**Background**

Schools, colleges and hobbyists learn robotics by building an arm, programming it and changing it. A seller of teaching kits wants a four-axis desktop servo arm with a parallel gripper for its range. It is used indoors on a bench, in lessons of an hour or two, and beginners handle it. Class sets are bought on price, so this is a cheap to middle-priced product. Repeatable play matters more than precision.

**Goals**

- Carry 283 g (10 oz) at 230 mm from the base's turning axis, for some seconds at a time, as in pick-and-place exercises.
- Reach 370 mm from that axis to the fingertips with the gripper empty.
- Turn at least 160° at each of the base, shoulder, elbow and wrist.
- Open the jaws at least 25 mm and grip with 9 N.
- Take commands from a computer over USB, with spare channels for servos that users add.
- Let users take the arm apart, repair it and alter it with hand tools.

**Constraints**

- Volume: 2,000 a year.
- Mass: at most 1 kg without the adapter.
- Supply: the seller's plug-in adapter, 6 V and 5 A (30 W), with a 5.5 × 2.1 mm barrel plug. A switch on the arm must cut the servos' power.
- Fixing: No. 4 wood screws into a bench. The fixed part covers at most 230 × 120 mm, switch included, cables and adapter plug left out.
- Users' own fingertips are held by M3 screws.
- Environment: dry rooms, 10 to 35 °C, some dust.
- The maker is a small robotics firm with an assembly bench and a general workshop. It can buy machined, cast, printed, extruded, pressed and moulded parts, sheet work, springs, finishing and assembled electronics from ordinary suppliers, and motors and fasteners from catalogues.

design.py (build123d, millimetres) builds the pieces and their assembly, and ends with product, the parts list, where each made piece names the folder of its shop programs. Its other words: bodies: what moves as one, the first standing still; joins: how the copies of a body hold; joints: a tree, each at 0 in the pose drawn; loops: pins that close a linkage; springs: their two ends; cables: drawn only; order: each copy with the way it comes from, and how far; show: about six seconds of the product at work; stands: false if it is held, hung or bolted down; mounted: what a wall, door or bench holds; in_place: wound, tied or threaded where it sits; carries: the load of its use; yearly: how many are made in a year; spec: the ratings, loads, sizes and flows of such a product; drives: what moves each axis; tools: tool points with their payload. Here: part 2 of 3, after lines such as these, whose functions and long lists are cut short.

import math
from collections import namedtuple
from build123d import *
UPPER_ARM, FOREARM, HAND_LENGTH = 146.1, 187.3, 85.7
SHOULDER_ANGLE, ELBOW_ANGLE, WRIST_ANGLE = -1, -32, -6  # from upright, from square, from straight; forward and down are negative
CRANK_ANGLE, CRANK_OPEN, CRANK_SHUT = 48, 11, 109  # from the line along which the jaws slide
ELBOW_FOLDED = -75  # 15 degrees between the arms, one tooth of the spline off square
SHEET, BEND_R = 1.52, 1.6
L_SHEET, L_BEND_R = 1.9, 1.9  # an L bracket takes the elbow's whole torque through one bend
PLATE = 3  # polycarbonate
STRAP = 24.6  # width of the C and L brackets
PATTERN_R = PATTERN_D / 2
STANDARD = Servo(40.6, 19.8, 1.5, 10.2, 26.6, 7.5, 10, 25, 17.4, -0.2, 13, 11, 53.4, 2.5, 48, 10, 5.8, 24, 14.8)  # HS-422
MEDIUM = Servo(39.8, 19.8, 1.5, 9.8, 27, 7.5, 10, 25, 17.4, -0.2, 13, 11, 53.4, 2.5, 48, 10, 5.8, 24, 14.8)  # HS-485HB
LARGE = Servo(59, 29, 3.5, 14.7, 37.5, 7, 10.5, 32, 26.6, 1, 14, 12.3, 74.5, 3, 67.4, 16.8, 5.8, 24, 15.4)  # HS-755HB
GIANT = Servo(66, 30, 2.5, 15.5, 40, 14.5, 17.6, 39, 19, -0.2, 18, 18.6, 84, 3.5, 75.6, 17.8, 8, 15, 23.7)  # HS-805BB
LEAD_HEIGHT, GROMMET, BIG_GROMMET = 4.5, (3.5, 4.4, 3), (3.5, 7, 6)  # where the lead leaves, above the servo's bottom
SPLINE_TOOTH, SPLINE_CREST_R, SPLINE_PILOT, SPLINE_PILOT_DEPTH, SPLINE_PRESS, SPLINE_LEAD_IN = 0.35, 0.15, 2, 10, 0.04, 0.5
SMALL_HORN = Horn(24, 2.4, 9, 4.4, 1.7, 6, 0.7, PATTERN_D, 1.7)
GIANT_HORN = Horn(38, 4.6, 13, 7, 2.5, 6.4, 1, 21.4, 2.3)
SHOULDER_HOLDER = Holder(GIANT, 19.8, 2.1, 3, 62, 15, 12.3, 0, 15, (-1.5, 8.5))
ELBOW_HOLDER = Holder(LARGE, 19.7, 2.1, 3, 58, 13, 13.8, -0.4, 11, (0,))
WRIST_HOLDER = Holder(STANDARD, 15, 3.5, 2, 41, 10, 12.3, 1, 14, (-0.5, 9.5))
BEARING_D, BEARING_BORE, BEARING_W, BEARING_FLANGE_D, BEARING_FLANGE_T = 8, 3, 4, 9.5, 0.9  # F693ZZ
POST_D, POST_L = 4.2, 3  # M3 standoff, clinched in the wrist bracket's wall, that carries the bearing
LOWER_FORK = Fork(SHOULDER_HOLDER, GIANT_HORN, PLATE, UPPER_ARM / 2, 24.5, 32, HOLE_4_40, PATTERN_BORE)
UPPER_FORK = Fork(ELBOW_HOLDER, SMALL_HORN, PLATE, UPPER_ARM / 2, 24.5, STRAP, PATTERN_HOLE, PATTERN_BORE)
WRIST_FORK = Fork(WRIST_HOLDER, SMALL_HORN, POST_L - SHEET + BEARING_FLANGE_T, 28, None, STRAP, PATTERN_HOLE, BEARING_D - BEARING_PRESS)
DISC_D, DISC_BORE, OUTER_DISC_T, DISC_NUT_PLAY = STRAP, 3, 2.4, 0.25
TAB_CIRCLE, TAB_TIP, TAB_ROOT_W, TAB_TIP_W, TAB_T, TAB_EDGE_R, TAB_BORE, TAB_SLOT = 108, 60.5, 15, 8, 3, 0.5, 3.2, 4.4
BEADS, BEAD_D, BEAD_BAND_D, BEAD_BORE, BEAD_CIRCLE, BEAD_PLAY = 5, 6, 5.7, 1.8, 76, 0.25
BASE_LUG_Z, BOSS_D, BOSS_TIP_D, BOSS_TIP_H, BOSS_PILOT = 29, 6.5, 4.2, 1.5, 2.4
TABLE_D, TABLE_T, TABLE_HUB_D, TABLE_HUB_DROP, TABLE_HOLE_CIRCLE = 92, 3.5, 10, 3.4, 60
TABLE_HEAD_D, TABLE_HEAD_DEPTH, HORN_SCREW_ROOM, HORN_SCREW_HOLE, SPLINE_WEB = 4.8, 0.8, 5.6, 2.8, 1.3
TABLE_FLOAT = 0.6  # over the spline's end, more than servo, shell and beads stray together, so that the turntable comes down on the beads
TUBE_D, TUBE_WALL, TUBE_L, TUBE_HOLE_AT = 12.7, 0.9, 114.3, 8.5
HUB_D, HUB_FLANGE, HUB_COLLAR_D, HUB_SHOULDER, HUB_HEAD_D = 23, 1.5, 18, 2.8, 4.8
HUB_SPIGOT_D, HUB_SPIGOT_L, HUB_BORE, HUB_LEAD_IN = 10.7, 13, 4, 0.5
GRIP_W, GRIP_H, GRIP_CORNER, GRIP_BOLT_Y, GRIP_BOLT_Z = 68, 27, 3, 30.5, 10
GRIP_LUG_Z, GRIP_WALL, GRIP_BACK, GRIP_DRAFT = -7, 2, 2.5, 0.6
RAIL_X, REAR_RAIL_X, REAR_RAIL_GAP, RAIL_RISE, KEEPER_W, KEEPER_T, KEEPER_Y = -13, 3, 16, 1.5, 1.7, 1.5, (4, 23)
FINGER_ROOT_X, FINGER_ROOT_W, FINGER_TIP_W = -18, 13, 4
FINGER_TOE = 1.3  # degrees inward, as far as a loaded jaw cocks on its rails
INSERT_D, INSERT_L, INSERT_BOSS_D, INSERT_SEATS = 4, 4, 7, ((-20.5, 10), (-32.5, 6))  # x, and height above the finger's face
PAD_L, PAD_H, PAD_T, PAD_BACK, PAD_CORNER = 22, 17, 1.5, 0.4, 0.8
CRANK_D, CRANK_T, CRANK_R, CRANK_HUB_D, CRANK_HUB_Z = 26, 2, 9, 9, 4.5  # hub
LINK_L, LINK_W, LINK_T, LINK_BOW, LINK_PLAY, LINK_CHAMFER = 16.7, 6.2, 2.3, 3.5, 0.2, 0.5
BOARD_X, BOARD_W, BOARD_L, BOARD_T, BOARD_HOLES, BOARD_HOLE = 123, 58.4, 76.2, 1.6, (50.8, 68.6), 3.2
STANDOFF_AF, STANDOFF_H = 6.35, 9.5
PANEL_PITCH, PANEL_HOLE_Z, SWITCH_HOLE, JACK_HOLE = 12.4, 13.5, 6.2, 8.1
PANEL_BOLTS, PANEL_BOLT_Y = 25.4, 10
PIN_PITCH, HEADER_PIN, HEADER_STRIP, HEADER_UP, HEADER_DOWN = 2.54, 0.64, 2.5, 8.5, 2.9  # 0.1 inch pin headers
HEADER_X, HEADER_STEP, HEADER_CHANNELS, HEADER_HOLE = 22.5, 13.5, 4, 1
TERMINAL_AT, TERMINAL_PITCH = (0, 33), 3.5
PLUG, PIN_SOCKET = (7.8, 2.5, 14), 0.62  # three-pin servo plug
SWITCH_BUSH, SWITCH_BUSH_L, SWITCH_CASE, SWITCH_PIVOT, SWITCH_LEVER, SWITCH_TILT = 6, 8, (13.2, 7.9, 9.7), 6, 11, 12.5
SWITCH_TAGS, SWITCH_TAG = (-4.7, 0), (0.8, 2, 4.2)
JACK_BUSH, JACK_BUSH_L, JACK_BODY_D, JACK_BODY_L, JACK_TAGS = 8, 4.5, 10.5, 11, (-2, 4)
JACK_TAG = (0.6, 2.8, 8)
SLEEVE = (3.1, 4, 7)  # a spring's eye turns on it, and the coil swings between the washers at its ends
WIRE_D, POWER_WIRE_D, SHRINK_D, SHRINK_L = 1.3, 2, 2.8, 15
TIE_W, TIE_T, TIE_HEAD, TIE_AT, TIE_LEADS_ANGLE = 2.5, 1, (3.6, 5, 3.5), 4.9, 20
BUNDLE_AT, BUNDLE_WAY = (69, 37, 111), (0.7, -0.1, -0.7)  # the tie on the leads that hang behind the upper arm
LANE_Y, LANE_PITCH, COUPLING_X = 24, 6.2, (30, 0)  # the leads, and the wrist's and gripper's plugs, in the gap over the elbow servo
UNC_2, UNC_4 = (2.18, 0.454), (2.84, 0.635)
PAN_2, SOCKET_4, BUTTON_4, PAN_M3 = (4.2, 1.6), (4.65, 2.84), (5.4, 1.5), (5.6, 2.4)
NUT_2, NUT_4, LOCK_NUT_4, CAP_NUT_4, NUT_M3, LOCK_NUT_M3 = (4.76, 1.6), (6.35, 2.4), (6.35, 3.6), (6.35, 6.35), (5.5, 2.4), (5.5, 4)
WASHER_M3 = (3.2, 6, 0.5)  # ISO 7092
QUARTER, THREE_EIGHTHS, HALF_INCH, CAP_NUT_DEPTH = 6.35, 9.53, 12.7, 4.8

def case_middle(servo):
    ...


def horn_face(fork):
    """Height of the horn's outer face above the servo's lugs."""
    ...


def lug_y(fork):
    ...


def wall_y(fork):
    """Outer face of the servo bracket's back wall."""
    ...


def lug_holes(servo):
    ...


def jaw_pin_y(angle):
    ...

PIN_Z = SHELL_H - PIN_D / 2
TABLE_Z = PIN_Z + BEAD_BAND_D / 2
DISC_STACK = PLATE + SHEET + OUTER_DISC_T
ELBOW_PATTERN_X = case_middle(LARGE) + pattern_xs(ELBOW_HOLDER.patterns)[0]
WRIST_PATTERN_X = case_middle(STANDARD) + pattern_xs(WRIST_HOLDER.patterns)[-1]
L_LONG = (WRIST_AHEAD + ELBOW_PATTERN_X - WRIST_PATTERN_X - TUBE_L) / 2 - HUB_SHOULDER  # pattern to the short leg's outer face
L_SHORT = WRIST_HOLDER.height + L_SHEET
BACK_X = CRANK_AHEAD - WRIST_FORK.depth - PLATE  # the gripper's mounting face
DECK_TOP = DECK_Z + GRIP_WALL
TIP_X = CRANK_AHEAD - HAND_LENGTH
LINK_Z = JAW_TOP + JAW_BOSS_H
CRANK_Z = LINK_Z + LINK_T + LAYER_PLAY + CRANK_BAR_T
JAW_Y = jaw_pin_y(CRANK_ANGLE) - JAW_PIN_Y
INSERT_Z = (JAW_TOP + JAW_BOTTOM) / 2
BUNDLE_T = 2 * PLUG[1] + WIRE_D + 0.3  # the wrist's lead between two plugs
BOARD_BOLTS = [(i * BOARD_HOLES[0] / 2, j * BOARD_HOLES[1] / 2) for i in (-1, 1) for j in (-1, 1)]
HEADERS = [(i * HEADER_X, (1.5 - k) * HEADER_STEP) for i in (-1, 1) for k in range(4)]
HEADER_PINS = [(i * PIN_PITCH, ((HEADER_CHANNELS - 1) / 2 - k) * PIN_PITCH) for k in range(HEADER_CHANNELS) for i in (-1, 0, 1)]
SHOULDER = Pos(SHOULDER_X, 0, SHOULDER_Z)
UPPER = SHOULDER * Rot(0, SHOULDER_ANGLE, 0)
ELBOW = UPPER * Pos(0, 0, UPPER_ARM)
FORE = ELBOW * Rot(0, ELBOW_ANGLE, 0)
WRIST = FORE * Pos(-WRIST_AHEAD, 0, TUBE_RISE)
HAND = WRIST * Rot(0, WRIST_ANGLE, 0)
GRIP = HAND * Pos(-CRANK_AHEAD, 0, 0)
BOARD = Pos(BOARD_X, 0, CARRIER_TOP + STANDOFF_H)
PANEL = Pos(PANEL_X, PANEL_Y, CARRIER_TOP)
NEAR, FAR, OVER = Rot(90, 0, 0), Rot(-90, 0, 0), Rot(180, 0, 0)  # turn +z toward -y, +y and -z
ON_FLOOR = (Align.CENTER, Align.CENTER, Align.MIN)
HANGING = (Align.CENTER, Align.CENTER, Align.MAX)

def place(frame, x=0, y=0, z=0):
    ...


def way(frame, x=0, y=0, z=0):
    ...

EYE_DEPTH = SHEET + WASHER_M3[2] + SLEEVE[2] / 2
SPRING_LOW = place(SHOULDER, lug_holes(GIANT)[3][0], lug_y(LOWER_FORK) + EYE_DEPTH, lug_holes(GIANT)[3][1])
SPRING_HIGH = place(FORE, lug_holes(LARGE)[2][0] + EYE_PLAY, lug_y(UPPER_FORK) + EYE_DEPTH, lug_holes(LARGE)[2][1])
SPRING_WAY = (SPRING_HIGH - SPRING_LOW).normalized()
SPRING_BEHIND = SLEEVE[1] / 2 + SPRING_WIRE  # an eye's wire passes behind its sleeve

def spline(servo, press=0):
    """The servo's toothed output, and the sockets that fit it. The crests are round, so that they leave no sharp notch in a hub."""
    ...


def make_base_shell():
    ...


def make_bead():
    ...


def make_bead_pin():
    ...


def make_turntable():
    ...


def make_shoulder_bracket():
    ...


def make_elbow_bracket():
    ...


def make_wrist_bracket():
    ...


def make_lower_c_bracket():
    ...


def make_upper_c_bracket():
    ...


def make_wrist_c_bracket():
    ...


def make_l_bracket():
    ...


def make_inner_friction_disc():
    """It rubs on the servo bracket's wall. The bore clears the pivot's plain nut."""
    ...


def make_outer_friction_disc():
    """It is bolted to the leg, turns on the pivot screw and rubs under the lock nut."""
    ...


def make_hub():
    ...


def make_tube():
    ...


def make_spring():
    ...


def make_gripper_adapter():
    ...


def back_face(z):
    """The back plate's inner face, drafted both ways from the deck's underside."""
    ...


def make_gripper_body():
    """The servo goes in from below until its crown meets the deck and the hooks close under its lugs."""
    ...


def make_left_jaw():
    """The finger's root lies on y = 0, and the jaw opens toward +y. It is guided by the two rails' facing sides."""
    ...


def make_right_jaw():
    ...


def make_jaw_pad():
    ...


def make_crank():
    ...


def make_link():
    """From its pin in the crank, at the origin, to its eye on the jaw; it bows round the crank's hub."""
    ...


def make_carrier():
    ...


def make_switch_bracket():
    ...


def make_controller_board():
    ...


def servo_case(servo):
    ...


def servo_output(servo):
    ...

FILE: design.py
def horn(size, servo):
    """The outer face lies on z = 0."""
    with BuildPart() as wheel:
        Cylinder(size.d / 2, size.t, align=HANGING)
        fillet(wheel.edges().filter_by(GeomType.CIRCLE), 0.5)
        Cylinder(size.hub_d / 2, size.height, align=HANGING)
        with BuildSketch(Plane.XY.offset(-size.web)):
            add(spline(servo, SPLINE_PRESS))
        extrude(amount=-size.height, mode=Mode.SUBTRACT)
        CounterBoreHole(HORN_SCREW_HOLE / 2, size.recess_d / 2, size.recess, size.height)
        with PolarLocations(size.circle / 2, 4):
            Hole(size.pilot / 2)
    return wheel.part


# ---- Bought: screws, nuts and the like. A screw's head bears on z = 0
def screw(d, length, head, drive="cross", point=False):
    head_d, head_h = head
    with BuildPart() as part:
        Cylinder(head_d / 2, head_h, align=ON_FLOOR)
        fillet(part.edges().group_by(Axis.Z)[-1], 0.3 if drive == "socket" else head_h * (0.8 if drive == "button" else 0.55))
        tip = 0.8 * d if point else 0.12 * d
        Cylinder(d / 2, length - tip, align=HANGING)
        with Locations((0, 0, -length)):
            Cone(0.1 * d if point else 0.38 * d, d / 2, tip, align=ON_FLOOR)
        with BuildSketch(Plane.XY.offset(head_h)):
            if drive == "cross":
                Rectangle(0.55 * head_d, 0.13 * head_d)
                Rectangle(0.13 * head_d, 0.55 * head_d)
            else:
                RegularPolygon(d * (0.42 if drive == "socket" else 0.29), 6, major_radius=False)
        extrude(amount=-0.6 * head_h, mode=Mode.SUBTRACT)
    return part.part


def nut(d, size, top="plain"):
    flats, height = size
    body = height * {"plain": 1, "nylon": 0.7, "cap": 0.5}[top]
    with BuildPart() as part:
        with BuildSketch():
            RegularPolygon(flats / 2, 6, major_radius=False)
        extrude(amount=body)
        with BuildSketch(Plane.XZ):
            Polygon((0, 0), (flats / 2, 0), (0.6 * flats, 0.06 * flats), (0.6 * flats, body - 0.06 * flats), (flats / 2, body), (0, body), align=None)
        revolve(axis=Axis.Z, mode=Mode.INTERSECT)
        if top != "plain":
            Cylinder(flats / 2 - 0.2, height, align=ON_FLOOR)
            fillet(part.edges().group_by(Axis.Z)[-1], 0.7 if top == "nylon" else flats / 2 - 0.8)
        Cylinder(d / 2, CAP_NUT_DEPTH if top == "cap" else height, align=ON_FLOOR, mode=Mode.SUBTRACT)
    return part.part


def ring(bore, d, height):
    with BuildPart() as part:
        Cylinder(d / 2, height, align=ON_FLOOR)
        Hole(bore / 2)
    return part.part


def make_bearing_outer_ring():
    with BuildPart() as outer:
        Cylinder(BEARING_FLANGE_D / 2, BEARING_FLANGE_T, align=ON_FLOOR)
        Cylinder(BEARING_D / 2, BEARING_W, align=ON_FLOOR)
        Hole(2.3)
        with Locations((0, 0, 0), (0, 0, BEARING_W)):  # the shields lie deeper than the rings
            Cylinder(3.4, 0.5, mode=Mode.SUBTRACT)
    return outer.part


def make_insert():
    with BuildPart() as insert:
        Cylinder(INSERT_D / 2, INSERT_L, align=HANGING)
        Hole(1.5)
    return insert.part


def make_standoff():
    with BuildPart() as standoff:
        with BuildSketch():
            RegularPolygon(STANDOFF_AF / 2, 6, major_radius=False)
            Circle(UNC_4[0] / 2, mode=Mode.SUBTRACT)
        extrude(amount=STANDOFF_H)
    return standoff.part


def cable_tie(outline, head_at):
    """A strap drawn round an outline, with its head toward -x."""
    with BuildPart() as tie:
        with BuildSketch():
            add(outline)
            offset(amount=TIE_T)
            add(outline, mode=Mode.SUBTRACT)
        extrude(amount=TIE_W / 2, both=True)
        with Locations((-head_at, 0, 0)):
            Box(*TIE_HEAD, align=(Align.MAX, Align.CENTER, Align.CENTER))
    return tie.part


def make_tube_tie():
    r, reach, half = TUBE_D / 2, TUBE_D / 2 + 2 * WIRE_D + 0.5, 1.5 * WIRE_D + 0.4
    touch = math.atan2(half, reach) + math.acos(r / math.hypot(reach, half))
    with BuildSketch() as outline:
        Circle(r)
        Polygon((r * math.cos(touch), -r * math.sin(touch)), (reach, -half), (reach, half), (r * math.cos(touch), r * math.sin(touch)), align=None)
    return cable_tie(outline.sketch, r)


def make_bundle_tie():
    with BuildSketch() as outline:
        Rectangle(BUNDLE_T, PLUG[0])
    return cable_tie(outline.sketch, BUNDLE_T / 2)


# ---- Bought: switch, jack, headers and plugs. The panel's back lies on z = 0
def make_switch_bush():
    with BuildPart() as bush:
        Box(*SWITCH_CASE[:2], 0.6, align=HANGING)
        Cylinder(SWITCH_BUSH / 2, SWITCH_BUSH_L, align=ON_FLOOR)
        chamfer(bush.edges().group_by(Axis.Z)[-1], 0.4)
        with Locations((0, 0, SWITCH_BUSH_L)):
            Hole(2.2, SWITCH_BUSH_L - SWITCH_PIVOT + 2.2)
    return bush.part


def make_switch_case():
    with BuildPart() as case:
        with Locations((0, 0, -0.6)):
            Box(SWITCH_CASE[0] - 0.4, SWITCH_CASE[1] - 0.4, SWITCH_CASE[2] - 0.6, align=HANGING)
        chamfer(case.edges().group_by(Axis.Z)[0], 0.5)
    return case.part


def solder_tags(size, xs, z):
    with BuildPart() as tags:
        with Locations(*[(x, 0, z) for x in xs]):
            Box(*size, align=HANGING)
        with Locations(*[(x, 0, z - size[2] + 1.5) for x in xs]):
            Cylinder(0.6, 2 * size[0], rotation=(0, 90, 0), mode=Mode.SUBTRACT)
    return tags.part


def make_switch_lever():
    with BuildPart() as lever:
        Sphere(2.15)
        Cone(1, 1.5, SWITCH_LEVER, align=ON_FLOOR)
        with Locations((0, 0, SWITCH_LEVER)):
            Sphere(1.55)
    return lever.part


def make_jack_bush():
    with BuildPart() as bush:
        Cylinder(JACK_BUSH / 2, JACK_BUSH_L, align=ON_FLOOR)
        chamfer(bush.edges().group_by(Axis.Z)[-1], 0.4)
        Cylinder(JACK_BODY_D / 2, 1, align=HANGING)
        Hole(2.9)  # takes a 5.5 x 2.1 barrel plug
    return bush.part


def make_jack_body():
    with BuildPart() as body:
        with Locations((0, 0, -1)):
            Cylinder(JACK_BODY_D / 2, JACK_BODY_L - 1, align=HANGING)
            Hole(2.9, 5)
        with Locations((0, 0, -6)):
            Cylinder(1, 8.5, align=ON_FLOOR)
        with Locations(*[(x, 0, 1 - JACK_BODY_L) for x in JACK_TAGS]):
            Box(*JACK_TAG, align=HANGING, mode=Mode.SUBTRACT)
    return body.part


def make_header_strip():
    with BuildPart() as strip:
        with BuildSketch():
            Rectangle(3 * PIN_PITCH, HEADER_CHANNELS * PIN_PITCH)
            with Locations(*HEADER_PINS):
                Rectangle(PIN_SOCKET, PIN_SOCKET, mode=Mode.SUBTRACT)
        extrude(amount=HEADER_STRIP)
    return strip.part


def make_header_pins():
    """One row of a header: ground, supply or pulses."""
    with BuildPart() as pins:
        with Locations((0, 0, -HEADER_DOWN)), GridLocations(0, PIN_PITCH, 1, HEADER_CHANNELS):
            Box(HEADER_PIN, HEADER_PIN, HEADER_DOWN + HEADER_UP, align=ON_FLOOR)
    return pins.part


def make_servo_plug():
    with BuildPart() as plug:
        Box(*PLUG, align=ON_FLOOR)
        chamfer(plug.edges().filter_by(Axis.Z).group_by(Axis.Y)[0], 0.5)  # the key
        with GridLocations(PIN_PITCH, 0, 3, 1):
            Box(PIN_SOCKET, PIN_SOCKET, HEADER_UP - HEADER_STRIP + 1, align=ON_FLOOR, mode=Mode.SUBTRACT)
        with Locations((0, PLUG[1] / 2, 5)), GridLocations(PIN_PITCH, 0, 3, 1):  # windows of the contacts' latches
            Box(1.6, 0.8, 4, align=ON_FLOOR, mode=Mode.SUBTRACT)
    return plug.part


def make_extension_end():
    """The end of an extension lead, with pins for a servo plug."""
    with BuildPart() as end:
        Box(*PLUG, align=HANGING)
        with GridLocations(PIN_PITCH, 0, 3, 1):
            Box(HEADER_PIN, HEADER_PIN, HEADER_UP - HEADER_STRIP, align=ON_FLOOR)
    return end.part


# ---- Where the pieces go
BASE_SERVO = Pos(0, 0, BASE_LUG_Z)
SHOULDER_SERVO = SHOULDER * Pos(0, lug_y(LOWER_FORK), 0) * NEAR
ELBOW_SERVO = FORE * Pos(0, lug_y(UPPER_FORK), 0) * NEAR
WRIST_SERVO = WRIST * Pos(0, lug_y(WRIST_FORK), 0) * NEAR
GRIP_SERVO = GRIP * Pos(0, 0, GRIP_LUG_Z) * Rot(0, 0, 90)
JOINTS = [(SHOULDER_SERVO, UPPER, LOWER_FORK), (ELBOW_SERVO, ELBOW, UPPER_FORK), (WRIST_SERVO, HAND, WRIST_FORK)]
OUTPUTS = [link * Pos(0, lug_y(fork), 0) * NEAR for _, link, fork in JOINTS]
HORNS = [output * Pos(0, 0, horn_face(fork)) for output, (_, _, fork) in zip(OUTPUTS, JOINTS)]
WALLS = [link * Pos(0, wall_y(fork), 0) * FAR for _, link, fork in JOINTS]
LUGS = [(seat * Pos(x, y, 0), fork.holder.servo) for seat, _, fork in JOINTS for x, y in lug_holes(fork.holder.servo)]
SPRING_LUGS, COVERED_LUG = (3, 6), 4  # these carry the springs; that one lies under the leg while the elbow is bent
EYES = [LUGS[k][0] * Pos(0, 0, -EYE_DEPTH) * OVER for k in SPRING_LUGS]
NUT_LUGS = [k for k in range(len(LUGS)) if k not in SPRING_LUGS]
GIANT_LUGS, PLAIN_LUGS = ([k for k in NUT_LUGS if (LUGS[k][1] is GIANT) == giant] for giant in (True, False))
ROLLERS = [Rot(0, 0, 180 + 360 * k / BEADS) * Pos(BEAD_CIRCLE / 2, 0, PIN_Z) * Rot(0, 90, 0) for k in range(BEADS)]
WEBS = UPPER * Pos(0, 0, UPPER_ARM / 2)
L_BRACKETS = [FORE * Pos(ELBOW_PATTERN_X - L_LONG, 0, ELBOW_HOLDER.height + L_SHEET) * Rot(0, 0, 90) * OVER,
              WRIST * Pos(WRIST_PATTERN_X + L_LONG, 0, WRIST_HOLDER.height + L_SHEET) * Rot(0, 0, -90) * OVER]
HUBS = [bracket * Pos(0, 0, L_SHORT) * NEAR * Rot(0, 0, 90) for bracket in L_BRACKETS]
ADAPTER = HAND * Pos(-WRIST_FORK.depth, 0, 0) * Rot(0, -90, 0)
CRANK = GRIP * Pos(0, 0, CRANK_Z) * Rot(0, 0, 90 - CRANK_ANGLE)
LINK_ANGLE = 90 + math.degrees(math.asin(CRANK_R * math.sin(math.radians(CRANK_ANGLE)) / LINK_L))
LINKS = [GRIP * Rot(0, 0, turn + 90 - CRANK_ANGLE) * Pos(CRANK_R, 0, LINK_Z) * Rot(0, 0, LINK_ANGLE - 90 + CRANK_ANGLE) for turn in (0, 180)]
JAWS = [GRIP * Pos(0, side * JAW_Y, 0) for side in (1, -1)]
PADS = [jaw * Pos(FINGER_ROOT_X, 0, INSERT_Z) * Rot(0, 0, side * FINGER_TOE) * Pos(TIP_X - FINGER_ROOT_X + PAD_BACK + PAD_L / 2, 0) * face for jaw, side, face in zip(JAWS, (1, -1), (NEAR, FAR))]
GRIP_BOLTS = [(-GRIP_BOLT_Y, GRIP_BOLT_Z), (GRIP_BOLT_Y, GRIP_BOLT_Z), (-GRIP_BOLT_Y, -GRIP_BOLT_Z)]  # the servo blocks the fourth
SWITCH = PANEL * Pos(0, SHEET, PANEL_HOLE_Z) * NEAR * Rot(0, 0, 90)
JACK = PANEL * Pos(PANEL_PITCH, SHEET, PANEL_HOLE_Z) * NEAR * Rot(0, 0, 90)
PLUGS = [BOARD * Pos(HEADERS[k // HEADER_CHANNELS]) * Pos(0, HEADER_PINS[3 * (k % HEADER_CHANNELS)][1], BOARD_T + HEADER_STRIP) for k in range(5)]
TUBE_TIES = [HUBS[0] * Pos(0, 0, HUB_SHOULDER + at) * Rot(0, 0, -90 - TIE_LEADS_ANGLE) for at in (TIE_AT, TUBE_L - TIE_AT)]
BUNDLE = Location(Plane(BUNDLE_AT, x_dir=Vector(BUNDLE_WAY).cross(Vector(0, 1, 0)), z_dir=BUNDLE_WAY))
ELBOW_GAP = (LARGE.width / 2 + ELBOW_HOLDER.height - SHEET) / 2  # midway between the servo and its bracket's floor
EXTENSIONS = [*[BUNDLE * Pos(-k * (BUNDLE_T - PLUG[1]) / 2, 0, TIE_W - PLUG[2]) * OVER * Rot(0, 0, 90) for k in (-1, 1)],
              *[FORE * Pos(x, LANE_Y - k * LANE_PITCH, ELBOW_GAP) * Rot(0, -90, 90) for k, x in enumerate(COUPLING_X, 1)]]
SPRINGS = [Location(Plane(start, x_dir=SPRING_WAY.cross(Vector(0, 1, 0)), z_dir=along)) for start, along in
           ((SPRING_LOW - SPRING_WAY * SPRING_BEHIND, SPRING_WAY), (SPRING_HIGH + SPRING_WAY * SPRING_BEHIND, -SPRING_WAY))]

# 2-56 screws with nuts: where the head bears, and the thickness that it clamps
BOLTS = [*[(Rot(0, 0, 90 * k) * Pos(PATTERN_R, 0, TABLE_Z + TABLE_HEAD_DEPTH) * OVER, TABLE_T - TABLE_HEAD_DEPTH + SHEET) for k in range(4)],
         *[(WEBS * Pos(0, i * PATTERN_R, SHEET), 2 * SHEET) for i in (-1, 1)],
         *[(bracket * Pos(0, L_LONG + i * PATTERN_R, 0) * OVER, L_SHEET + SHEET) for bracket in L_BRACKETS for i in (-1, 1)],
         *[(hub * Pos(i * PATTERN_R, 0, HUB_FLANGE), HUB_FLANGE + L_SHEET) for hub in HUBS for i in (-1, 1)],
         *[(ADAPTER * Pos(0, i * PATTERN_R, PLATE), PLATE + SHEET) for i in (-1, 1)],
         *[(wall * Pos(0, i * PATTERN_R, DISC_STACK), OUTER_DISC_T + SHEET) for wall in WALLS[:2] for i in (-1, 1)]]

if __name__ == "__main__":
    bead, bead_pin, l_bracket, hub, link, pad, spring = make_bead(), make_bead_pin(), make_l_bracket(), make_hub(), make_link(), make_jaw_pad(), make_spring()
    inner_disc, outer_disc, small_horn = make_inner_friction_disc(), make_outer_friction_disc(), horn(SMALL_HORN, STANDARD)
    standard_case, standard_output = servo_case(STANDARD), servo_output(STANDARD)
    bracket_screw, bracket_nut = screw(UNC_2[0], QUARTER, PAN_2), nut(UNC_2[0], NUT_2)
    pivot_screw, pivot_nut, lock_nut = screw(UNC_4[0], HALF_INCH, BUTTON_4, "button"), nut(UNC_4[0], NUT_4), nut(UNC_4[0], LOCK_NUT_4, "nylon")
    socket_screw, panel_screw = screw(UNC_4[0], QUARTER, SOCKET_4, "socket"), screw(UNC_4[0], THREE_EIGHTHS, SOCKET_4, "socket")
    button_screw, cap_nut = screw(UNC_4[0], THREE_EIGHTHS, BUTTON_4, "button"), nut(UNC_4[0], CAP_NUT_4, "cap")
    servo_screw, long_screw, spring_screw, m3_nut, washer = screw(3, 8, PAN_M3), screw(3, 10, PAN_M3), screw(3, 20, PAN_M3), nut(3, NUT_M3), ring(*WASHER_M3)
    sleeve, spring_nut = ring(*SLEEVE), nut(3, LOCK_NUT_M3, "nylon")
    large_tapping, small_tapping, centre_screw = screw(2.9, 9.5, (5.5, 2.4), point=True), screw(2.2, 6.5, (4.2, 1.8), point=True), screw(2.5, 9.5, (4.8, 2.1), point=True)
    insert, standoff, tube_tie = make_insert(), make_standoff(), make_tube_tie()
    strip, pins, plug, extension_end = make_header_strip(), make_header_pins(), make_servo_plug(), make_extension_end()
    assembly = Compound(children=[
        Pos(0, 0, 0) * make_base_shell(),  # Base shell-1
        *[roller * bead_pin for roller in ROLLERS],  # Bead pin
        *[roller * bead for roller in ROLLERS],  # Bead
        Pos(0, 0, TABLE_Z) * make_turntable(),  # Turntable-1
        BASE_SERVO * servo_case(MEDIUM),  # Base servo case-1
        BASE_SERVO * servo_output(MEDIUM),  # Base servo output-1
        SHOULDER_SERVO * servo_case(GIANT),  # Shoulder servo case-1
        OUTPUTS[0] * servo_output(GIANT),  # Shoulder servo output-1
        ELBOW_SERVO * servo_case(LARGE),  # Elbow servo case-1
        OUTPUTS[1] * servo_output(LARGE),  # Elbow servo output-1
        WRIST_SERVO * standard_case,  # Standard servo case-1
        OUTPUTS[2] * standard_output,  # Standard servo output-1
        GRIP_SERVO * standard_case,  # Standard servo case-2
        CRANK * Pos(0, 0, GRIP_LUG_Z - CRANK_Z) * standard_output,  # Standard servo output-2
        HORNS[0] * horn(GIANT_HORN, GIANT),  # Giant horn-1
        *[seat * small_horn for seat in HORNS[1:]],  # Round horn
        SHOULDER * Pos(case_middle(GIANT), 0, -SHOULDER_HOLDER.height) * make_shoulder_bracket(),  # Shoulder bracket-1
        FORE * Pos(case_middle(LARGE), 0, ELBOW_HOLDER.height) * Rot(0, 180, 0) * make_elbow_bracket(),  # Elbow bracket-1
        WRIST * Pos(case_middle(STANDARD), 0, WRIST_HOLDER.height) * Rot(0, 180, 0) * make_wrist_bracket(),  # Wrist bracket-1
        WEBS * Rot(0, 180, 0) * make_lower_c_bracket(),  # Lower C bracket-1
        WEBS * make_upper_c_bracket(),  # Upper C bracket-1
        ADAPTER * Rot(0, 180, 0) * make_wrist_c_bracket(),  # Wrist C bracket-1
        *[wall * inner_disc for wall in WALLS[:2]],  # Inner friction disc
        *[wall * Pos(0, 0, PLATE + SHEET) * outer_disc for wall in WALLS[:2]],  # Outer friction disc
        *[seat * l_bracket for seat in L_BRACKETS],  # L bracket
        *[seat * hub for seat in HUBS],  # Hub
        HUBS[0] * Pos(0, 0, HUB_SHOULDER) * make_tube(),  # Tube-1
        *[seat * spring for seat in SPRINGS],  # Spring
        ADAPTER * make_gripper_adapter(),  # Gripper adapter-1
        GRIP * make_gripper_body(),  # Gripper body-1
        JAWS[0] * make_left_jaw(),  # Left jaw-1
        JAWS[1] * make_right_jaw(),  # Right jaw-1
        *[seat * pad for seat in PADS],  # Jaw pad
        *[jaw * Pos(x, side * height, INSERT_Z) * face * insert for jaw, side, face in zip(JAWS, (1, -1), (FAR, NEAR)) for x, height in INSERT_SEATS],  # Finger insert
        CRANK * make_crank(),  # Crank-1
        *[seat * link for seat in LINKS],  # Link
        Pos(0, 0, TAB_T) * make_carrier(),  # Carrier-1
        PANEL * make_switch_bracket(),  # Switch bracket-1
        BOARD * make_controller_board(),  # Controller board-1
        *[BOARD * Pos(x, y, -STANDOFF_H) * standoff for x, y in BOARD_BOLTS],  # Standoff
        *[BOARD * Pos(x, y, BOARD_T) * strip for x, y in HEADERS],  # Header strip
        *[BOARD * Pos(x + i * PIN_PITCH, y, BOARD_T) * pins for x, y in HEADERS for i in (-1, 0, 1)],  # Header pins
        *[seat * plug for seat in PLUGS + EXTENSIONS],  # Servo plug
        *[seat * extension_end for seat in EXTENSIONS],  # Extension end
        SWITCH * make_switch_bush(),  # Switch bush-1
        SWITCH * make_switch_case(),  # Switch case-1
        SWITCH * solder_tags(SWITCH_TAG, SWITCH_TAGS, -SWITCH_CASE[2]),  # Switch terminals-1
        SWITCH * Pos(0, 0, SWITCH_PIVOT) * Rot(0, -SWITCH_TILT, 0) * make_switch_lever(),  # Switch lever-1
        SWITCH * Pos(0, 0, SHEET) * nut(SWITCH_BUSH, (8, 2)),  # Switch nut-1
        JACK * make_jack_bush(),  # Jack bush-1
        JACK * make_jack_body(),  # Jack body-1
        JACK * solder_tags(JACK_TAG, JACK_TAGS, 1 - JACK_BODY_L),  # Jack terminals-1
        JACK * Pos(0, 0, SHEET) * nut(JACK_BUSH, (10, 2)),  # Jack nut-1
        *[seat * tube_tie for seat in TUBE_TIES],  # Tube tie
        BUNDLE * make_bundle_tie(),  # Bundle tie-1
        WALLS[2] * Pos(0, 0, -SHEET) * ring(3, POST_D, POST_L),  # Bearing post-1
        WALLS[2] * Pos(0, 0, POST_L - SHEET) * ring(BEARING_BORE, 4.5, BEARING_W),  # Bearing inner ring-1
        WALLS[2] * Pos(0, 0, POST_L - SHEET) * make_bearing_outer_ring(),  # Bearing outer ring-1
        *[head * bracket_screw for head, _ in BOLTS],  # Bracket screw
        *[head * Pos(0, 0, -grip) * OVER * bracket_nut for head, grip in BOLTS],  # Bracket nut
        *[wall * Pos(0, 0, -SHEET) * OVER * pivot_screw for wall in WALLS[:2]],  # Pivot screw
        *[wall * pivot_nut for wall in WALLS[:2]],  # Pivot nut
        *[wall * Pos(0, 0, DISC_STACK) * lock_nut for wall in WALLS[:2]],  # Lock nut
        *[PANEL * Pos(i * PANEL_BOLTS / 2, PANEL_BOLT_Y, SHEET) * lock_nut for i in (-1, 1)],  # Lock nut
        *[PANEL * Pos(i * PANEL_BOLTS / 2, PANEL_BOLT_Y, -PLATE) * OVER * panel_screw for i in (-1, 1)],  # Panel screw
        *[seat * Pos(TUBE_D / 2, 0, HUB_SHOULDER + TUBE_HOLE_AT) * Rot(0, 90, 0) * socket_screw for seat in HUBS],  # Socket screw
        *[Pos(BOARD_X + x, y, TAB_T) * OVER * socket_screw for x, y in BOARD_BOLTS],  # Socket screw
        *[BOARD * Pos(x, y, BOARD_T) * socket_screw for x, y in BOARD_BOLTS],  # Socket screw
        *[GRIP * Pos(BACK_X + PLATE, y, z) * Rot(0, 90, 0) * button_screw for y, z in GRIP_BOLTS],  # Button screw
        *[GRIP * Pos(back_face(z), y, z) * Rot(0, -90, 0) * Rot(0, 0, 30) * cap_nut for y, z in GRIP_BOLTS],  # Cap nut
        *[seat * Pos(0, 0, servo.lug_t) * washer for seat, servo in LUGS],  # Washer
        *[seat * face * Pos(0, 0, SLEEVE[2] / 2) * washer for seat in EYES for face in (OVER, Pos())],  # Washer
        *[seat * Pos(0, 0, -SLEEVE[2] / 2) * sleeve for seat in EYES],  # Eye sleeve
        *[seat * Pos(0, 0, SLEEVE[2] / 2 + WASHER_M3[2]) * spring_nut for seat in EYES],  # Spring nut
        *[LUGS[k][0] * Pos(0, 0, LUGS[k][1].lug_t + WASHER_M3[2]) * servo_screw for k in PLAIN_LUGS],  # Servo screw
        WALLS[2] * Pos(0, 0, POST_L - SHEET + BEARING_W) * servo_screw,  # Servo screw-8
        *[LUGS[k][0] * Pos(0, 0, GIANT.lug_t + WASHER_M3[2]) * long_screw for k in GIANT_LUGS],  # Long screw
        *[LUGS[k][0] * Pos(0, 0, LUGS[k][1].lug_t + WASHER_M3[2]) * spring_screw for k in SPRING_LUGS],  # Spring screw
        *[LUGS[k][0] * Pos(0, 0, -SHEET) * OVER * Rot(0, 0, 30) * m3_nut for k in NUT_LUGS],  # M3 nut
        *[BASE_SERVO * Pos(x, y, 0) * OVER * large_tapping for x, y in lug_holes(MEDIUM)],  # Large tapping screw
        *[HORNS[0] * Pos(i * GIANT_HORN.circle / 2, 0, SHEET) * large_tapping for i in (-1, 1)],  # Large tapping screw
        *[seat * Pos(0, i * PATTERN_R, SHEET) * small_tapping for seat in HORNS[1:] for i in (-1, 1)],  # Small tapping screw
        BASE_SERVO * Pos(0, 0, MEDIUM.spline_top + TABLE_FLOAT + SPLINE_WEB) * centre_screw,  # Centre screw-1
        HORNS[0] * Pos(0, 0, -GIANT_HORN.recess) * centre_screw,  # Centre screw-2
        HORNS[1] * Pos(0, 0, -SMALL_HORN.recess) * centre_screw,  # Centre screw-3
        GRIP_SERVO * Pos(0, 0, STANDARD.spline_top + SPLINE_WEB) * centre_screw,  # Centre screw-4
    ])


# ---- The product
def copies(name, *numbers):
    return [f"{name}-{n}" for n in numbers]


def span(name, first, last):
    return copies(name, *range(first, last + 1))


def made(folder, material, finish, **more):
    return {"folder": folder, "material": material, "finish": finish, **more}


def bought(name, material, finish, **more):
    return {"bought": name, "material": material, "finish": finish, **more}


def thread(size, start, end, male):
    return {"male": male, "d": size[0], "pitch": size[1], "from": list(start), "to": list(end)}


def inch_screw(name, size, length, finish):
    return bought(name, "steel", finish, threads=[thread(size, (0, 0, 0), (0, 0, -length), True)])


def inch_nut(name, size, height, finish, material="steel"):
    return bought(name, material, finish, threads=[thread(size, (0, 0, 0), (0, 0, height), False)])


def servo_pieces(title, name, grams):
    return {f"{title} case": bought(name, "PA6-GF30", "black plastic", grams=grams - 1), f"{title} output": bought(name, "PA6", "white plastic", grams=1)}


def hinge(name, on, moves, frame, axis, limits=None, **more):
    return {"name": name, "type": "hinge", "on": on, "moves": moves, "at": list(frame.position), "axis": list(way(frame, *axis)), **({"range": list(limits)} if limits else {}), **more}


def put(what, frame=None, toward=(0, 0, 1), travel=20):
    step = {"put": [what] if isinstance(what, str) else what}
    return step if frame is None else {**step, "from": list(way(frame, *toward)), "travel": travel}


def steer(what, frame, *moves):
    return {"put": [what] if isinstance(what, str) else what, "path": [list(way(frame, *move)) for move in moves]}


def bolt(*numbers):
    """2-56 screws that point the same way, and then their nuts."""
    head = BOLTS[numbers[0] - 1][0]
    return [put(copies("Bracket screw", *numbers), head, UP, 8), put(copies("Bracket nut", *numbers), head, DOWN, 4)]


def pivot(n):
    return [put(f"Pivot screw-{n}", WALLS[n - 1], DOWN, 14), put(f"Pivot nut-{n}", WALLS[n - 1], UP, 14)]


def discs(n):
    wall = WALLS[n - 1]
    return [put(f"Outer friction disc-{n}", wall, UP, 10), *bolt(15 + 2 * n, 16 + 2 * n), put(f"Inner friction disc-{n}", wall, DOWN, 10)]


def servo_bolts(n):
    """Washers, screws and plain nuts of an arm servo, those next to the bracket's floor first."""
    seat, open_side, steps = JOINTS[n - 1][0], 1 if n == 1 else -1, []
    for k in range(4 * n - 4, 4 * n)[::open_side]:
        kinds = (("Spring screw", SPRING_LUGS, None), ("Long screw", GIANT_LUGS, 4.55), ("Servo screw", PLAIN_LUGS, 3.55))
        name, nut_off = next((f"{kind}-{lugs.index(k) + 1}", off) for kind, lugs, off in kinds if k in lugs)
        steps += [steer(copy, seat, (0, 0, 9), (-20, 0, 0)) if k == COVERED_LUG else put(copy, seat, UP, 30) for copy in (f"Washer-{k + 1}", name)]
        if nut_off:
            steps.append(steer(f"M3 nut-{NUT_LUGS.index(k) + 1}", seat, (0, 0, -nut_off), (0, 35 * open_side, 0)))
    return steps


def spring_eye(n):
    seat = EYES[n - 1]
    spring = put("Spring-1", seat, UP, 15) if n == 1 else {"put": ["Spring-2"], "in_place": "opened"}
    return [put(f"Washer-{11 + 2 * n}", seat, UP, 16), put(f"Eye sleeve-{n}", seat, UP, 16), spring, put(f"Washer-{12 + 2 * n}", seat, UP, 8), put(f"Spring nut-{n}", seat, UP, 8)]


WORLD, UP, DOWN, ACROSS = Pos(), (0, 0, 1), (0, 0, -1), (0, 1, 0)
ALU, ANODISED, BLACK_STEEL, ZINC = "aluminium 5052-H32", "black anodised", "blackened steel", "zinc steel"
SWITCH_NAME, JACK_NAME = "toggle switch M6, on-off, SPST, 6 A 125 V", "DC barrel socket, panel 5.5 x 2.1, M8, 12 V 5 A"
HEADER_NAME, BEARING_NAME = "pin header 3x4, 2.54 mm pitch, straight, 3 A a pin", "flanged ball bearing F693ZZ, 3 x 8 x 4"
JAW_RANGE = (jaw_pin_y(CRANK_SHUT) - jaw_pin_y(CRANK_ANGLE), jaw_pin_y(CRANK_OPEN) - jaw_pin_y(CRANK_ANGLE))
PAYLOAD_KG = 0.283
PICK = {"shoulder": -16, "elbow": 20, "wrist": -55}
DRIVES = [("base", "Base servo", 1, 0.59, 333), ("shoulder", "Shoulder servo", 1, 2.42, 430), ("elbow", "Elbow servo", 1, 1.29, 260),
          ("wrist", "Standard servo", 1, 0.4, 375), ("gripper", "Standard servo", 2, 0.4, 375)]  # stall torque and free speed at 6 V
SPRING_ANCHORS = [list(seat.position) for seat in SPRINGS]


def lead(*stops):
    """Black, red and yellow wire side by side. A stop is body, frame, point, heading, and the step from one wire to the next, in wires."""
    return [{"d": WIRE_D, "finish": f"{colour} plastic", "through": [[body, list(place(frame, *at) + way(frame, *across) * k * WIRE_D), list(way(frame, *heading).normalized())]
                                                                     for body, frame, at, heading, across in stops]} for k, colour in ((-1, "black"), (0, "red"), (1, "yellow"))]


def wire(colour, *stops):
    return {"d": POWER_WIRE_D, "finish": f"{colour} plastic", "through": [["base", list(place(frame, *at)), list(way(frame, *heading).normalized())] for frame, at, heading in stops]}


def leaves(body, seat, servo, side=1):
    return body, seat, (-servo.axis - GROMMET[0], 0, LEAD_HEIGHT - servo.down), (-1, 0, 0), (0, side, 0)


def plugged(channel):
    return "base", PLUGS[channel], (0, 0, PLUG[2]), DOWN, (PIN_PITCH / WIRE_D, 0, 0)

def along_tube(layer):
    """Out from under the wrist bracket, round both hubs and through both ties; layer 0 lies on the tube."""
    r, wide = TUBE_D / 2 + 0.2 + (layer + 0.5) * WIRE_D, STRAP / 2 + 2.6 + layer * WIRE_D
    wrist, elbow = TUBE_TIES[1], TUBE_TIES[0]
    return [("forearm", wrist, (wide, 0, TIE_AT + HUB_SHOULDER + 0.5), (-0.7, 0, -1), (0, -1, 0)), ("forearm", wrist, (r, 0, 0), DOWN, (0, -1, 0)),
            ("forearm", elbow, (r + 1.5, -3.5, TUBE_L / 2 + 10), DOWN, (-0.4, -0.9, 0)),
            ("forearm", elbow, (r, 0, 0), DOWN, (0, -1, 0)), ("forearm", elbow, (wide, 0, -TIE_AT - HUB_SHOULDER - 0.5), (0.7, 0, -1), (0, -1, 0))]


def coupling(n, side):
    """Where a lead enters the plug of an extension (side 1), or leaves its other half (side -1)."""
    return "turntable" if n < 2 else "forearm", EXTENSIONS[n], (0, 0, side * PLUG[2]), DOWN, (PIN_PITCH / WIRE_D, 0, 0)


def in_gap(channel, x):
    return "forearm", FORE, (x, LANE_Y - (channel - 2) * LANE_PITCH, ELBOW_GAP), (1, 0, 0), ACROSS


def hanging(channel):
    """A slack loop that lets the upper arm lie flat forward. It drops between the C bracket's legs, and goes out to the far side only beyond the swing of the elbow bracket's tail."""
    k = channel - 3
    return [("forearm", FORE, (52, 18 - 5 * k, 13), (1, 0, -0.8), ACROSS), ("upper arm", WORLD, (46, 20 - 4 * k, 222), (0.1, 0.1, -1), ACROSS),
            ("upper arm", WORLD, (46 + k, 32 - k, 185 - 4 * k), (-0.25, 0.8, -0.55), (0.1, 0.5, 0.85)), ("upper arm", WORLD, (33 + 5 * k, 92 + 9 * k, 165 - 2 * k), (0, -0.1, -1), (0.8, 0.6, 0)),
            ("upper arm", WORLD, (33 + 5 * k, 68 + 9 * k, 151 - 3 * k), (-0.1, -1, -0.1), (0.8, -0.15, 0.65))]


def to_board(channel):
    """A second slack loop hangs on the far side of the board, and gives the base its quarter turn each way."""
    k = channel - 3
    return [("base", WORLD, (100 - k, 58, 81 - 4 * k), (0.7, 0.6, -0.7), (0.8, -0.2, 0.65)), ("base", WORLD, (128 - k, 78 - k, 53 - 5 * k), (0.5, -0.2, -0.9), (0.9, 0.3, 0.4)),
            ("base", WORLD, (112 + 3 * k, 29 - 4 * k, 46), (-0.5, -0.7, 0.2), (0.8, -0.65, -0.3)), plugged(channel)]


WRIST_GAP = (STANDARD.width / 2 + WRIST_HOLDER.height - SHEET) / 2
SHOULDER_GAP = -(GIANT.width / 2 + SHOULDER_HOLDER.height - SHEET) / 2
BASE_LEAD = lead(leaves("base", BASE_SERVO, MEDIUM), ("base", WORLD, (-23, -10, 6), (0, -1, 0), (-1, 0, 0)), ("base", WORLD, (-10, -20, 4), (1, 0, 0), (0, -1, 0)),
                 ("base", WORLD, (27, -15, 2), (1, 0.4, 0), (0.4, -0.9, 0)), ("base", WORLD, (48, 0, 2), (1, 0, 0), (0, -1, 0)), ("base", WORLD, (59, 0, 8), (0.5, 0, 1), (0, -1, 0)),
                 ("base", WORLD, (72, 16, 32), (0.4, 0.5, 0.8), (0.5, -0.8, 0.3)), ("base", WORLD, (89, 26, 47), (1, 0, 0), (0, -0.5, 0.85)), plugged(0))
SHOULDER_LEAD = lead(leaves("turntable", SHOULDER_SERVO, GIANT), ("turntable", SHOULDER, (-26.5, 21, -8), (0, -0.4, -1), (-0.7, 0.65, -0.25)),
                     ("turntable", SHOULDER, (-15, 17, SHOULDER_GAP), (1, 0, 0), ACROSS), ("turntable", SHOULDER, (50, 21, SHOULDER_GAP), (1, 0, 0), ACROSS),
                     ("turntable", WORLD, (64, 40, 45), (0.2, 1, -0.2), (-1, 0.2, 0)), ("turntable", WORLD, (73, 66, 52), (0.5, 0.3, 0.8), (-0.85, 0.3, 0.4)),
                     ("turntable", WORLD, (89, 48, 83), (0.6, -0.8, 0.1), (0, 0.1, 1)),
                     ("base", WORLD, (102, 31, 65), (0.15, -0.4, -0.9), (0.9, 0.3, 0)), plugged(1))
ELBOW_LEAD = [*lead(leaves("forearm", ELBOW_SERVO, LARGE), ("forearm", FORE, (-26, 21.5, 8), UP, (0.5, 0.85, 0)), in_gap(2, -12), in_gap(2, 43), *hanging(2), coupling(0, 1)),
              *lead(coupling(0, -1), *to_board(2))]
WRIST_LEAD = [*lead(leaves("forearm", WRIST_SERVO, STANDARD), ("forearm", WRIST, (-20.5, 13.5, 6.3), UP, (0.6, 0.8, 0)), ("forearm", WRIST, (-13, 13.5, WRIST_GAP), (1, 0, 0), ACROSS),
                    ("forearm", WRIST, (29, 16, WRIST_GAP), (1, 0, 0), ACROSS), *along_tube(1), in_gap(3, -12), in_gap(3, 8), coupling(2, 1)),
              *lead(coupling(2, -1), *hanging(3), *[("turntable", BUNDLE, (0, 0, z), UP, ACROSS) for z in (-2 * PLUG[2], TIE_W)], *to_board(3))]
GRIPPER_LEAD = [*lead(leaves("hand", GRIP_SERVO, STANDARD), ("hand", GRIP, (9, -21.5, -32), (1, 0, 0), (0, 0.5, 0.85)), ("hand", HAND, (-19, -13, -24), (0.6, 0.4, 0.7), (-0.65, 0.75, 0.1)),
                      ("forearm", WRIST, (-10, 4, -14.5), (-0.5, 0.8, 0.3), (-0.5, -0.55, 0.65)), ("forearm", WRIST, (-19.5, 7, 0), (0, -0.1, 1), ACROSS), ("forearm", WRIST, (-10, 8, WRIST_GAP), (1, 0, 0), ACROSS),
                      ("forearm", WRIST, (27, 11, WRIST_GAP), (1, 0.15, 0), ACROSS), *along_tube(0), coupling(3, 1)),
                *lead(coupling(3, -1), in_gap(4, 22), in_gap(4, 44), *hanging(4), coupling(1, 1)), *lead(coupling(1, -1), *to_board(4))]
SWITCH_END, JACK_END, SHRINK_END = 1.5 - SWITCH_CASE[2] - SWITCH_TAG[2], 2.5 - JACK_BODY_L - JACK_TAG[2], -SWITCH_CASE[2] - SHRINK_L
TERMINALS = [(TERMINAL_AT[0] + (2.5 - k) * TERMINAL_PITCH, TERMINAL_AT[1] + 3, BOARD_T + 3.5) for k in range(6)]
for k in (-1, 0):  # the shoulder's black and red wires go past the headers, and lie on the adapter's wires in the same two terminals
    SHOULDER_LEAD[k + 1]["through"][-2:] = wire("", (WORLD, (103 + 0.9 * k, 42 - k, 50), (0.1, 0.1, -1)),
                                                (BOARD * Pos(0, 0, (POWER_WIRE_D + WIRE_D) / 2), TERMINALS[4 - k], (0, -1, 0)))["through"]
POWER_WIRES = [
    wire("red", (JACK, (JACK_TAGS[0], 0, JACK_END - 1.5), DOWN), (WORLD, (81, -7, 15.5), (0, 1, -0.2)), (WORLD, (73, 2.5, 13), (-1, 0, 0)), (SWITCH, (SWITCH_TAGS[0], 0, SHRINK_END), UP),
         (SWITCH, (SWITCH_TAGS[0], 0, SWITCH_END - 1.5), UP)),
    wire("red", (SWITCH, (SWITCH_TAGS[1], 0, SWITCH_END - 1.5), DOWN), (SWITCH, (SWITCH_TAGS[1], 0, SHRINK_END), DOWN), (WORLD, (68, 16, 13), (0.2, 1, -0.1)), (WORLD, (88, 46, 12), (1, 0.5, 0)),
         (WORLD, (107.5, 51, 18), (1, 0, 0.2)), (BOARD, TERMINALS[4], (0, -1, 0))),
    wire("black", (JACK, (JACK_TAGS[1], 0, JACK_END - 1.5), DOWN), (WORLD, (82, 16, 13), (0.1, 1, -0.2)), (WORLD, (92, 41, 11), (1, 0.9, 0)), (WORLD, (104.5, 47, 17), (1, 0, 0.3)), (BOARD, TERMINALS[5], (0, -1, 0))),
]
SHRINK_SLEEVES = [{**wire("black", *[(SWITCH, (x, 0, z), DOWN) for z in (-SWITCH_CASE[2], SHRINK_END)]), "d": SHRINK_D} for x in SWITCH_TAGS]  # over the switch's soldered tags

product = {
    "name": "Four-axis desktop servo arm",
    "yearly": 2000,
    "pieces": {
        "Base shell": made("base_shell", "ABS", "black plastic"),
        "Bead": made("bead", "acetal (POM)", "black plastic"),
        "Turntable": made("turntable", "ABS", "black plastic"),
        "Shoulder bracket": made("shoulder_bracket", ALU, ANODISED),
        "Elbow bracket": made("elbow_bracket", ALU, ANODISED),
        "Wrist bracket": made("wrist_bracket", ALU, ANODISED),
        "Lower C bracket": made("lower_c_bracket", ALU, ANODISED),
        "Upper C bracket": made("upper_c_bracket", ALU, ANODISED),
        "Wrist C bracket": made("wrist_c_bracket", ALU, ANODISED),
        "L bracket": made("l_bracket", ALU, ANODISED),
        "Switch bracket": made("switch_bracket", ALU, ANODISED),
        "Inner friction disc": made("inner_friction_disc", "PC", "black plastic"),
        "Outer friction disc": made("outer_friction_disc", "PC", "black plastic"),
        "Hub": made("hub", "aluminium 6061-T6", "aluminium", threads=[thread(UNC_4, (HUB_SPIGOT_D / 2, 0, HUB_SHOULDER + TUBE_HOLE_AT), (HUB_BORE / 2, 0, HUB_SHOULDER + TUBE_HOLE_AT), False)]),
        "Tube": made("tube", "aluminium 6061-T6", "aluminium"),
        "Spring": made("spring", "spring steel", ZINC, flexible=True),
        "Gripper adapter": made("gripper_adapter", "PC", "black plastic"),
        "Gripper body": made("gripper_body", "acetal (POM)", "black plastic"),
        "Left jaw": made("left_jaw", "ABS", "black plastic"),
        "Right jaw": made("right_jaw", "ABS", "black plastic"),
        "Jaw pad": made("jaw_pad", "rubber NBR", "#77756e plastic"),  # the finish is bare grey rubber
        "Crank": made("crank", "PA6-GF30", "black plastic"),
        "Link": made("link", "acetal (POM)", "black plastic"),
        "Carrier": made("carrier", "PC", "black plastic"),
        "Controller board": made("controller_board", "FR4", "green plastic"),  # the finish is solder mask
        **servo_pieces("Base servo", "hobby servo HS-485HB, standard, 6 V 1.2 A, 0.59 N m", 45),
        **servo_pieces("Shoulder servo", "hobby servo HS-805BB, giant, 6 V 6 A, 2.42 N m", 152),
        **servo_pieces("Elbow servo", "hobby servo HS-755HB, large, 6 V 1.8 A, 1.29 N m", 110),
        **servo_pieces("Standard servo", "hobby servo HS-422, standard, 6 V 0.8 A, 0.4 N m", 47),
        "Giant horn": bought("round servo horn 38 mm, 15 teeth", "PA6", "white plastic"),
        "Round horn": bought("round servo horn 24 mm, 24 teeth", "PA6", "white plastic"),
        "Bead pin": bought("dowel pin 1/16 x 3/8 inch", "steel", "steel"),
        "Bearing inner ring": bought(BEARING_NAME, "bearing steel 100Cr6", "steel"),
        "Bearing outer ring": bought(BEARING_NAME, "bearing steel 100Cr6", "steel"),
        "Finger insert": {"bought": "INSERT M3x4", "finish": "brass"},  # for the user's own fingertips
        "Standoff": inch_nut("hexagon standoff 4-40 x 3/8 inch, aluminium", UNC_4, STANDOFF_H, ANODISED, "aluminium 6061-T6"),
        "Header strip": bought(HEADER_NAME, "PBT-GF30", "black plastic"),
        "Header pins": bought(HEADER_NAME, "brass", "brass"),
        "Servo plug": bought("servo plug, three pins, 2.54 mm pitch, 3 A", "PA6", "black plastic"),
        "Extension end": bought("servo extension lead, three pins, 2.54 mm pitch, 3 A", "PA6", "black plastic"),
        "Switch bush": bought(SWITCH_NAME, "brass", "nickel plated", grams=2.1, threads=[thread((SWITCH_BUSH, 0.75), (0, 0, 0.5), (0, 0, SWITCH_BUSH_L), True)]),
        "Switch case": bought(SWITCH_NAME, "bakelite", "#c8302a plastic", grams=1.2),
        "Switch terminals": bought(SWITCH_NAME, "brass", "tinned", grams=0.1),
        "Switch lever": bought(SWITCH_NAME, "brass", "chrome", grams=0.9),
        "Switch nut": inch_nut("panel nut M6 x 0.75", (SWITCH_BUSH, 0.75), 2, "nickel plated", "brass"),
        "Jack bush": bought(JACK_NAME, "brass", "nickel plated", threads=[thread((JACK_BUSH, 0.75), (0, 0, 0.5), (0, 0, JACK_BUSH_L), True)]),
        "Jack body": bought(JACK_NAME, "PBT-GF30", "black plastic"),
        "Jack terminals": bought(JACK_NAME, "brass", "tinned"),
        "Jack nut": inch_nut("panel nut M8 x 0.75", (JACK_BUSH, 0.75), 2, "nickel plated", "brass"),
        "Tube tie": bought("cable tie 2.5 x 100, nylon, 80 N", "PA6", "black plastic", flexible=True),
        "Bundle tie": bought("cable tie 2.5 x 100, nylon, 80 N", "PA6", "black plastic", flexible=True),
        "Bracket screw": inch_screw("pan head screw 2-56 x 1/4 inch, cross recess", UNC_2, QUARTER, BLACK_STEEL),
        "Bracket nut": inch_nut("hexagon nut 2-56", UNC_2, NUT_2[1], BLACK_STEEL),
        "Pivot screw": inch_screw("button head socket screw 4-40 x 1/2 inch", UNC_4, HALF_INCH, ZINC),
        "Pivot nut": inch_nut("hexagon nut 4-40", UNC_4, NUT_4[1], ZINC),
        "Lock nut": inch_nut("nylon-insert lock nut 4-40", UNC_4, LOCK_NUT_4[1], ZINC),
        "Socket screw": inch_screw("socket cap screw 4-40 x 1/4 inch", UNC_4, QUARTER, BLACK_STEEL),
        "Panel screw": inch_screw("socket cap screw 4-40 x 3/8 inch", UNC_4, THREE_EIGHTHS, BLACK_STEEL),
        "Button screw": inch_screw("button head socket screw 4-40 x 3/8 inch", UNC_4, THREE_EIGHTHS, BLACK_STEEL),
        "Cap nut": inch_nut("cap nut 4-40, nylon", UNC_4, CAP_NUT_DEPTH, "black plastic", "PA6"),
        "Servo screw": {"bought": "ISO7045 M3x8", "finish": ZINC},
        "Spring screw": {"bought": "ISO7045 M3x20", "finish": ZINC},
        "Long screw": {"bought": "ISO7045 M3x10", "finish": ZINC},
        "M3 nut": {"bought": "ISO4032 M3", "finish": ZINC},
        "Washer": bought("small washer M3, ISO 7092, 3.2 x 6 x 0.5", "steel", ZINC),
        "Spring nut": {"bought": "ISO10511 M3", "finish": ZINC},
        "Eye sleeve": bought("round spacer M3 x 7, plain, bore 3.1, outside 4, brass", "brass", "nickel plated"),
        "Bearing post": {"bought": "STANDOFF M3x3", "finish": ZINC},
        "Large tapping screw": {"bought": "TAPPING 2.9x9.5", "finish": ZINC},
        "Small tapping screw": {"bought": "TAPPING 2.2x6.5", "finish": BLACK_STEEL},
        "Centre screw": {"bought": "TAPPING 2.5x9.5", "finish": BLACK_STEEL},
    },
    # The springs, the extensions' plugs and the tie round them are fast to no link: the springs hang between their eyes and the plugs on their leads.
    # Each is listed with the link that it lies nearest
    "bodies": {
        "base": ["Base shell-1"],
        **{f"bead {n}": [f"Bead-{n}"] for n in range(1, BEADS + 1)},
        "lever": ["Switch lever-1"],
        "turntable": ["Turntable-1", "Base servo output-1", "Centre screw-1", "Shoulder bracket-1", "Shoulder servo case-1", *span("Bracket screw", 1, 4), *span("Bracket nut", 1, 4),
                      "Pivot screw-1", "Pivot nut-1", "Lock nut-1", *copies("Washer", 1, 2, 3, 4, 13, 14), *span("Long screw", 1, 3), "Spring screw-1", *span("M3 nut", 1, 3),
                      "Eye sleeve-1", "Spring nut-1", "Spring-1", "Bundle tie-1", *span("Servo plug", 6, 7), *span("Extension end", 1, 2)],
        "upper arm": ["Lower C bracket-1", "Upper C bracket-1", "Shoulder servo output-1", "Giant horn-1", "Elbow servo output-1", "Round horn-1", *span("Centre screw", 2, 3),
                      *span("Inner friction disc", 1, 2), *span("Outer friction disc", 1, 2), *copies("Bracket screw", 5, 6, 17, 18, 19, 20), *copies("Bracket nut", 5, 6, 17, 18, 19, 20),
                      *span("Large tapping screw", 5, 6), *span("Small tapping screw", 1, 2)],
        "forearm": ["Tube-1", "Elbow bracket-1", "Wrist bracket-1", "Elbow servo case-1", "Standard servo case-1", *span("L bracket", 1, 2), *span("Hub", 1, 2), *span("Socket screw", 1, 2),
                    *span("Bracket screw", 7, 14), *span("Bracket nut", 7, 14), "Pivot screw-2", "Pivot nut-2", "Lock nut-2", *span("Washer", 5, 12), *span("Washer", 15, 16),
                    *span("Servo screw", 1, 8), "Spring screw-2", *span("M3 nut", 4, 10), "Bearing post-1", "Bearing inner ring-1",
                    *span("Tube tie", 1, 2), "Eye sleeve-2", "Spring nut-2", "Spring-2", *span("Servo plug", 8, 9), *span("Extension end", 3, 4)],
        "hand": ["Wrist C bracket-1", "Standard servo output-1", "Round horn-2", *span("Small tapping screw", 3, 4), "Bearing outer ring-1", "Gripper adapter-1", "Gripper body-1",
                 "Standard servo case-2", *span("Bracket screw", 15, 16), *span("Bracket nut", 15, 16), *span("Button screw", 1, 3), *span("Cap nut", 1, 3)],
        "crank": ["Crank-1", "Standard servo output-2", "Centre screw-4"],
        "left link": ["Link-1"],
        "right link": ["Link-2"],
        "left jaw": ["Left jaw-1", "Jaw pad-1", *span("Finger insert", 1, 2)],
        "right jaw": ["Right jaw-1", "Jaw pad-2", *span("Finger insert", 3, 4)],
    },
    "joins": [
        *[[f"Bead pin-{n}", "Base shell-1", "rests"] for n in range(1, BEADS + 1)],
        ["Round horn-2", "Standard servo output-1", "press"],  # no centre screw: the C bracket keeps it on the spline
        ["Bearing outer ring-1", "Wrist C bracket-1", "press"],  # its flange lies against the inside of the leg
        ["Bearing post-1", "Wrist bracket-1", "press"],  # clinched from inside, so that its screw draws it into the wall
        ["Standard servo case-2", "Gripper body-1", "snap"],
        *[[f"Link-{n}", "Crank-1", "snap"] for n in (1, 2)],  # and turn in it
        ["Jaw pad-1", "Left jaw-1", "glue"],
        ["Jaw pad-2", "Right jaw-1", "glue"],
        *[[f"Finger insert-{n}", "Left jaw-1" if n < 3 else "Right jaw-1", "press"] for n in range(1, 5)],  # knurled, and set in hot
        *[[f"Header pins-{n}", "Controller board-1", "solder"] for n in range(1, 3 * len(HEADERS) + 1)],
        *[[f"Header strip-{k // 3 + 1}", f"Header pins-{k + 1}", "press"] for k in range(3 * len(HEADERS))],
        # A plug holds by the spring contacts inside it, and pulls off by hand
        *[[f"Servo plug-{k + 1}", f"Header pins-{k // HEADER_CHANNELS * 3 + row}", "press"] for k in range(len(PLUGS)) for row in (1, 2, 3)],
        *[[f"Servo plug-{len(PLUGS) + n}", f"Extension end-{n}", "press"] for n in range(1, len(EXTENSIONS) + 1)],
        *[[f"Tube tie-{n}", "Tube-1", "tie"] for n in (1, 2)],
        *[["Bundle tie-1", f"Extension end-{n}", "tie"] for n in (1, 2)],
    ],
    "joints": [
        hinge("base", "base", "turntable", BASE_SERVO, UP, (-90, 90)),
        hinge("shoulder", "turntable", "upper arm", SHOULDER, ACROSS, (-90 - SHOULDER_ANGLE, 90 - SHOULDER_ANGLE)),
        hinge("elbow", "upper arm", "forearm", ELBOW, ACROSS, (ELBOW_FOLDED - ELBOW_ANGLE, ELBOW_FOLDED + 180 - ELBOW_ANGLE)),
        hinge("wrist", "forearm", "hand", WRIST, ACROSS, (-90 - WRIST_ANGLE, 90 - WRIST_ANGLE)),
        hinge("gripper", "hand", "crank", CRANK, UP, (CRANK_ANGLE - CRANK_SHUT, CRANK_ANGLE - CRANK_OPEN)),
        hinge("left link", "crank", "left link", LINKS[0], UP),
        hinge("right link", "crank", "right link", LINKS[1], UP),
        *[{"name": name, "type": "slide", "on": "hand", "moves": name, "at": list(place(jaw, RAIL_X, 0, DECK_TOP)), "axis": list(way(jaw, y=side)), "range": list(JAW_RANGE)}
          for name, jaw, side in zip(("left jaw", "right jaw"), JAWS, (1, -1))],
        *[hinge(f"bead {n}", "base", f"bead {n}", roller, UP) for n, roller in enumerate(ROLLERS, 1)],
        hinge("power", "base", "lever", SWITCH * Pos(0, 0, SWITCH_PIVOT), ACROSS, (0, 2 * SWITCH_TILT), holds_by=["Switch lever-1", "Switch bush-1"]),
    ],
    "loops": [{"between": [f"{side} link", f"{side} jaw"], "at": list(place(seat, LINK_L, 0, LINK_T / 2)), "axis": list(way(seat, z=1))} for side, seat in zip(("left", "right"), LINKS)],
    # Peak is the servo's stall torque at 6 V. Its maker gives no rated torque: a third of stall is an estimate of what it bears for good
    "drives": [{"joint": joint, "by": [f"{servo} case-{n}", f"{servo} output-{n}"], "rated": round(stall / 3, 2), "peak": stall, "speed": speed, "brake": False}
               for joint, servo, n, stall, speed in DRIVES],
    "tools": [{"on": "Gripper body-1", "at": list(place(GRIP, TIP_X + PAD_L / 2, 0, INSERT_Z)), "payload_kg": PAYLOAD_KG}],
